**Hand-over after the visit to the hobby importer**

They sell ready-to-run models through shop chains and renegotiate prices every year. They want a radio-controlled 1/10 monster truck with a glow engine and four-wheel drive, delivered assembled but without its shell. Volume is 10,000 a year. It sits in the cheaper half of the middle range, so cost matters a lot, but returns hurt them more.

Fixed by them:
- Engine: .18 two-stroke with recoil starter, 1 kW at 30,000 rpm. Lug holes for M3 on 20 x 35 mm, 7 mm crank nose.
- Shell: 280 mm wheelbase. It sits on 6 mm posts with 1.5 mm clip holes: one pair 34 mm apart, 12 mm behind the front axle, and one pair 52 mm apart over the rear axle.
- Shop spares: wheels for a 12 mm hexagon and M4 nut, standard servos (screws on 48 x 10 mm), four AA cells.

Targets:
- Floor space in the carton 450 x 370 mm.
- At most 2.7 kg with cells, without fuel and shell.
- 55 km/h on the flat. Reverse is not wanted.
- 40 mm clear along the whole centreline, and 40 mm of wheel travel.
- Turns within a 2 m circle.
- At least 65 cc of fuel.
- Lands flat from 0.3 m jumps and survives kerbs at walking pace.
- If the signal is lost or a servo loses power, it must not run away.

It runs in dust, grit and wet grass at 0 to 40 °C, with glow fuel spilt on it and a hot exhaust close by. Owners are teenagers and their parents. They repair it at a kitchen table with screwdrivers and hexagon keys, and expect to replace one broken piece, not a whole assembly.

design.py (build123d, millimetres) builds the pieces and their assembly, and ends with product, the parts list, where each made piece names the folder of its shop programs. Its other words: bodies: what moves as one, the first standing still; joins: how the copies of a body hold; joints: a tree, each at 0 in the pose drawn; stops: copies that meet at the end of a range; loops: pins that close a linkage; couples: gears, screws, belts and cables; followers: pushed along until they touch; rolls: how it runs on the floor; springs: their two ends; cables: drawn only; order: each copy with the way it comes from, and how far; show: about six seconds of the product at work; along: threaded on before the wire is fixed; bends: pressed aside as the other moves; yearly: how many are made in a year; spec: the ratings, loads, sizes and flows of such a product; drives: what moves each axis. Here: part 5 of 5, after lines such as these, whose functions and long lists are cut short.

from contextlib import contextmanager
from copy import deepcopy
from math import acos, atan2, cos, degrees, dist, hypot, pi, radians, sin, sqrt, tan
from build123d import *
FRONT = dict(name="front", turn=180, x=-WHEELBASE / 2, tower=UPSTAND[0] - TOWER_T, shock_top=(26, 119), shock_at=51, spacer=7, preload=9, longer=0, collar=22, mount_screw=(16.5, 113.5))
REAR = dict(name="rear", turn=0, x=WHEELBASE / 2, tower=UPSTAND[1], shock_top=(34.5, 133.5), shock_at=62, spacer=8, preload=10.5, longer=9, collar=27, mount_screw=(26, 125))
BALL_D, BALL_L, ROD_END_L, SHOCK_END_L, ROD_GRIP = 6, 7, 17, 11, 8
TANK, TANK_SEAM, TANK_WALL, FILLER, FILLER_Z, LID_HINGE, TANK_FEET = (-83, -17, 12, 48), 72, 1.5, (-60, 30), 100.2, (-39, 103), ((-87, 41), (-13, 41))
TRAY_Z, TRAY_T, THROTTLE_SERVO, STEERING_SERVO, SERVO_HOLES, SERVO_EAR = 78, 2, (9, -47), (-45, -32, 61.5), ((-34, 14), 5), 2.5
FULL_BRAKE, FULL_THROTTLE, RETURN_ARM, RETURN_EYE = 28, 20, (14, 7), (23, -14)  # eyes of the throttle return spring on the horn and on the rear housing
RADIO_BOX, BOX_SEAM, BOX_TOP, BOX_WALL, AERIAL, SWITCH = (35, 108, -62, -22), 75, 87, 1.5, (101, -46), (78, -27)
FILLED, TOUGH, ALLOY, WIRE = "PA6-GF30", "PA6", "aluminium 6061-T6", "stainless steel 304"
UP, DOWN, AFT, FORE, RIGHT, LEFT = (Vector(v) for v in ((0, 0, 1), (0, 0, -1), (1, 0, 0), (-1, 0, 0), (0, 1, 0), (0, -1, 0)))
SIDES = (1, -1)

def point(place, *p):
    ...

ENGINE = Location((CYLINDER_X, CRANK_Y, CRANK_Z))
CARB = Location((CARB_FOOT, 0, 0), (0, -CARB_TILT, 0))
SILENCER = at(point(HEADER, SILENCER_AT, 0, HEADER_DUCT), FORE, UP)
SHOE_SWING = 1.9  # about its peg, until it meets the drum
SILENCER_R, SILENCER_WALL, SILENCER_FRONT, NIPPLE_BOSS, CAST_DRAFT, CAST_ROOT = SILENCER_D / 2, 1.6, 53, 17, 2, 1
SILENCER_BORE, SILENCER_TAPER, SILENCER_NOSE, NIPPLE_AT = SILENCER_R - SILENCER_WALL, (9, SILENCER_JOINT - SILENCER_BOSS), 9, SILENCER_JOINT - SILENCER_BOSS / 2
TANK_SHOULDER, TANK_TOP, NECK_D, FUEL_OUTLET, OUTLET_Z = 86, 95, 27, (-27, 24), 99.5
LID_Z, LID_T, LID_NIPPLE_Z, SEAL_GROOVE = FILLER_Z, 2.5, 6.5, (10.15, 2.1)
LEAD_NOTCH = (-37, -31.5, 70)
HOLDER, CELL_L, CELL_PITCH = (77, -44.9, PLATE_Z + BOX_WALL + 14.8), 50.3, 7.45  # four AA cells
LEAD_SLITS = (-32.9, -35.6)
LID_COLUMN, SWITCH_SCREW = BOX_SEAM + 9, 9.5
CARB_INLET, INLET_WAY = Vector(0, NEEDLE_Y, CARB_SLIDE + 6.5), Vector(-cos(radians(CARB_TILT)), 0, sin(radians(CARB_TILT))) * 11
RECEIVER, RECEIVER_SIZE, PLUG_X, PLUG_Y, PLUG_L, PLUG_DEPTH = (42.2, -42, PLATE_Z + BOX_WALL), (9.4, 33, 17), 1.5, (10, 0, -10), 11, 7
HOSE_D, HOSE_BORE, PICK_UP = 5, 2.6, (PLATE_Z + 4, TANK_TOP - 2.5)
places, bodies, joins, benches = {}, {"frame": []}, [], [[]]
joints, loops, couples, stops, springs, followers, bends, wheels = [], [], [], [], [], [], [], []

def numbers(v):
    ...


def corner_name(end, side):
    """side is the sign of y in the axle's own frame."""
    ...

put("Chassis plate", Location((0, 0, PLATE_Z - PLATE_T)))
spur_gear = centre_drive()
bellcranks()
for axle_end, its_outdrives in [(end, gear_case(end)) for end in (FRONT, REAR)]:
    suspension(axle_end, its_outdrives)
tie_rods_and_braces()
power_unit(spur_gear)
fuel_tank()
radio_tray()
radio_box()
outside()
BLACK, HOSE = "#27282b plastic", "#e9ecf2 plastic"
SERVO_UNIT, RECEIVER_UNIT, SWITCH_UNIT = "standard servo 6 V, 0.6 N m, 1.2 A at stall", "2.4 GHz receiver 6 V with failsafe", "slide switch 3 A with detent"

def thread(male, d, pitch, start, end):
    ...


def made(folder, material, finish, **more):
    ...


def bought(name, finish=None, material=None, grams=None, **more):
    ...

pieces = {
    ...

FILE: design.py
    "Rod collar": bought("shaft collar 2 mm, tapped M3", "chrome", "brass", 0.8, threads=[thread(False, 3, 0.5, (3.2, 0, 0), (1, 0, 0))]),
    "Throttle spring": made("throttle_spring", "stainless steel 304", "stainless steel"),
    "Throttle end": bought("nylon ball link M2 x 17, self-locking thread", BLACK, "PA6", 0.3, threads=[thread(False, 2, 0.4, (ROD_END_L, 0, 0), (ROD_END_L - ROD_GRIP - 2, 0, 0))]),
    "Throttle ball": bought("nylon ball link M2 x 17, self-locking thread", "brass", "brass", 0.4),
    "Brake rod": made("brake_rod", WIRE, "stainless steel"),
    "Brake spring": made("brake_spring", "stainless steel 304", "stainless steel"),
    "Brake cushion": bought("silicone hose 2x5x12", HOSE, "silicone", 0.2),
    "Throttle screw": bought("ISO4762 M2x12", "blackened steel"),
    "Servo link": made("servo_link", WIRE, "stainless steel"),
    "Return spring": bought("extension spring 0.6 x 5 x 17 with hooks, 0.8 N/mm", "blackened steel", "spring steel", 0.5, flexible=True),
    "Radio box": made("radio_box", FILLED, BLACK),
    "Lead grommet": made("lead_grommet", "rubber NBR", "black rubber"),
    "Receiver": bought(RECEIVER_UNIT, BLACK, "ABS", 5),
    "Receiver board": bought(RECEIVER_UNIT, "green plastic", "FR4", 3),
    "Plug": bought("keyed 3-pin servo plug, 3 A", BLACK, "PA6", 0.5),
    "Cell holder": bought("holder for 4 AA cells with spring contacts and 3 A resettable fuse, 6 V", BLACK, "PP", 12),
    "Cell": bought("CELL AA"),
    "Radio lid": made("radio_lid", FILLED, BLACK),
    "Switch": bought(SWITCH_UNIT, "steel", "steel", 2, threads=[thread(False, 2, 0.4, (s * SWITCH_SCREW, 0, 0), (s * SWITCH_SCREW, 0, -2)) for s in SIDES]),
    "Switch knob": bought(SWITCH_UNIT, BLACK, "PA6", 0.2),
    "Switch cover": made("switch_cover", "silicone", "#dfe3ea plastic"),
    "Switch screw": bought("ISO7045 M2x5", "blackened steel"),
    "Aerial tube": bought("aerial tube 2.4 x 1.3 x 75", "white plastic", "PP", 0.3),
    "Front bumper": made("front_bumper", TOUGH, BLACK),
    "Rear bumper": made("rear_bumper", TOUGH, BLACK),
    "Rim": made("rim", FILLED, "#151517 plastic"),
    "Tyre insert": made("tyre_insert", "foam", "grey foam"),
    "Tyre": made("tyre", "rubber NR", "black rubber"),
    "Wheel nut": bought("ISO10511 M4"),
}


def cable(d, finish, start, leaving, points, end, arriving, body="frame"):
    points = [Vector(p) for p in (start, *points, end)]
    ways = [leaving, *((b - p).normalized() + (p - a).normalized() for a, p, b in zip(points, points[1:], points[2:])), arriving]
    return {"d": d, "finish": finish, "through": [[body if k == 0 else "frame", numbers(p), numbers(way.normalized())] for k, (p, way) in enumerate(zip(points, ways))]}


def servo_lead(start, leaving, points, plug):
    """Minus, plus and signal, side by side."""
    return [cable(1, finish, start + UP * k * 1.2, leaving, [Vector(p) + UP * k * 1.2 for p in points], plug + LEFT * k * 2.5, DOWN) for k, finish in ((-1, BLACK), (0, "red plastic"), (1, "white plastic"))]


def through_grommet(k):
    return [(RADIO_BOX[0] + x, LEAD_SLITS[k], LEAD_NOTCH[2] + 2.7) for x in (-3.5, -1, 2.5)]


PRESSURE_HOSE = [(-52, 7, 106), (-35, 3, 106), (-19, 15, 107), (-10, 32, 109), (-4, 50, 111), (2, 70, 104)]
PLUG_TOPS = [Vector(RECEIVER) + Vector(PLUG_X, y, RECEIVER_SIZE[2] - PLUG_DEPTH + PLUG_L) for y in PLUG_Y]
SWITCH_TAGS = [Vector(SWITCH[0] + s * 4, SWITCH[1], BOX_TOP - BOX_WALL - 7) for s in SIDES]
HOLDER_TAGS = [Vector(HOLDER) + Vector(x, 15, 0) for x in (26.5, -26.5)]
SWITCH_LOOP = [(x, -26, z) for x, z in ((101, 65), (90, 57), (68, 55), (63, 61), (68, 67), (79, 71))]  # slack beside the cell holder lets the lid come off with its switch

# Supply: one 6 V rail, 3 A at most, from four AA cells; plus runs through the holder's fuse and the slide switch, both poles to the receiver's battery plug.
# Steering servo, 1.2 A at stall: driver in its case, three-wire lead to channel 1. Throttle and brake servo, the same, to channel 2.
# Receiver, 40 mA: aerial wire in its tube; without a signal it sets idle and brake. The engine needs no supply, and stops when its fuel hose is pinched.
cables = [
    cable(HOSE_D, HOSE, (FILLER[0], FILLER[1] - 8, LID_Z + LID_NIPPLE_Z), LEFT, PRESSURE_HOSE, point(SILENCER, NIPPLE_BOSS + 5, 0, NIPPLE_AT), DOWN, "tank lid"),
    *servo_lead(Vector(STEERING_SERVO) + Vector(10, 21, 0), AFT, [(-24, -16, 57), (-12, -29, 55), (14, -30.5, 55), (24, -32, 64), *through_grommet(0), (41, -32.4, 79)], PLUG_TOPS[0]),
    *servo_lead(Vector(*THROTTLE_SERVO, TRAY_Z) + Vector(10, 0, -21), AFT, [(26.5, -47, 57), (31, -43, 60), (29.5, -38, 67), *through_grommet(1), (41, -38, 79)], PLUG_TOPS[1]),
    cable(1, "red plastic", HOLDER_TAGS[0], RIGHT, SWITCH_LOOP, SWITCH_TAGS[0], UP),
    cable(1, "red plastic", SWITCH_TAGS[1], DOWN, [(66, -26.5, 73), (51, -27, 76), (46.8, -38, 79.5), (45, -48, 80)], PLUG_TOPS[2] + RIGHT, DOWN),
    cable(1, BLACK, HOLDER_TAGS[1], RIGHT, [(49, -26, 71), (46.5, -32, 77), (46.8, -45, 78), (45, -52, 79)], PLUG_TOPS[2] + LEFT, DOWN),
    cable(1, "grey plastic", Vector(RECEIVER) + Vector(-3, -14, RECEIVER_SIZE[2]), UP, [(41, -56, 80), (50, -53, 83.5), (80, -47, 83.3), (96, -46, 82.6)], (*AERIAL, BOX_TOP + 25), UP),
]


CASTER_JACKING = 0.04  # the inner wheel of a turn presses its shock in by so much for each degree of the servo


def scene(seconds, engine=0, steering=0, throttle=0, clutch=SHOE_SWING, front=0, rear=0):
    """The crankshaft, the two servos, the clutch shoes, and how far the front and rear shocks are pressed in."""
    jacking = lambda end, side: CASTER_JACKING * max(0, side * steering) * (end is FRONT)
    shocks = {corner_name(end, side) + " shock rod": -stroke - jacking(end, side) for end, stroke in ((FRONT, front), (REAR, rear)) for side in SIDES}
    shoes = {f"clutch shoe {k + 1}": clutch for k in range(2)}
    return {"move": {"engine": engine, "steering": steering, "throttle": throttle, **shoes, **shocks}, "seconds": seconds, "steady": engine > 0}


product = {
    "name": "1/10 nitro 4WD monster truck",
    "yearly": 10000,
    "pieces": pieces,
    "bodies": bodies,
    "joins": joins,
    "joints": joints,
    "stops": stops,
    "loops": loops,
    "couples": couples,
    "followers": followers,
    "bends": bends,
    "springs": springs,
    "drives": [{"joint": "engine", "by": ["Crankcase-1", "Crankshaft-1"], "rated": 0.3, "peak": 0.35, "speed": 180000},
               {"joint": "steering", "by": ["Servo-1", "Servo output-1"], "rated": 0.4, "peak": 0.6, "speed": 300},
               {"joint": "throttle", "by": ["Servo-2", "Servo output-2"], "rated": 0.4, "peak": 0.6, "speed": 300}],
    "rolls": {"along": [-1, 0, 0], "wheels": wheels, "driven_by": "rear left wheel"},
    "cables": cables,
    "order": benches[0],  # screws that go into metal are set with threadlocker
    "show": [scene(0.7, steering=30, clutch=0), scene(0.9, steering=-30, clutch=0), scene(0.6, throttle=FULL_THROTTLE),
             scene(0.8, 900, throttle=FULL_THROTTLE), scene(0.8, 1800, throttle=FULL_THROTTLE, front=11),
             scene(0.8, 2700, throttle=FULL_THROTTLE, rear=13), scene(0.8, 3600, steering=14), scene(0.6, 3600, throttle=-FULL_BRAKE, clutch=0)],
    "spec": {"grams": 2210, "size": [412, 330, None], "volts": 6,
             "flows": [{"of": "fuel", "bar": 0.1, "in": [*FUEL_OUTLET, PICK_UP[0] + 1], "out": numbers(point(ENGINE * CARB, CARB_INLET + INLET_WAY * 0.5)), "bore": 1.2}]},
}
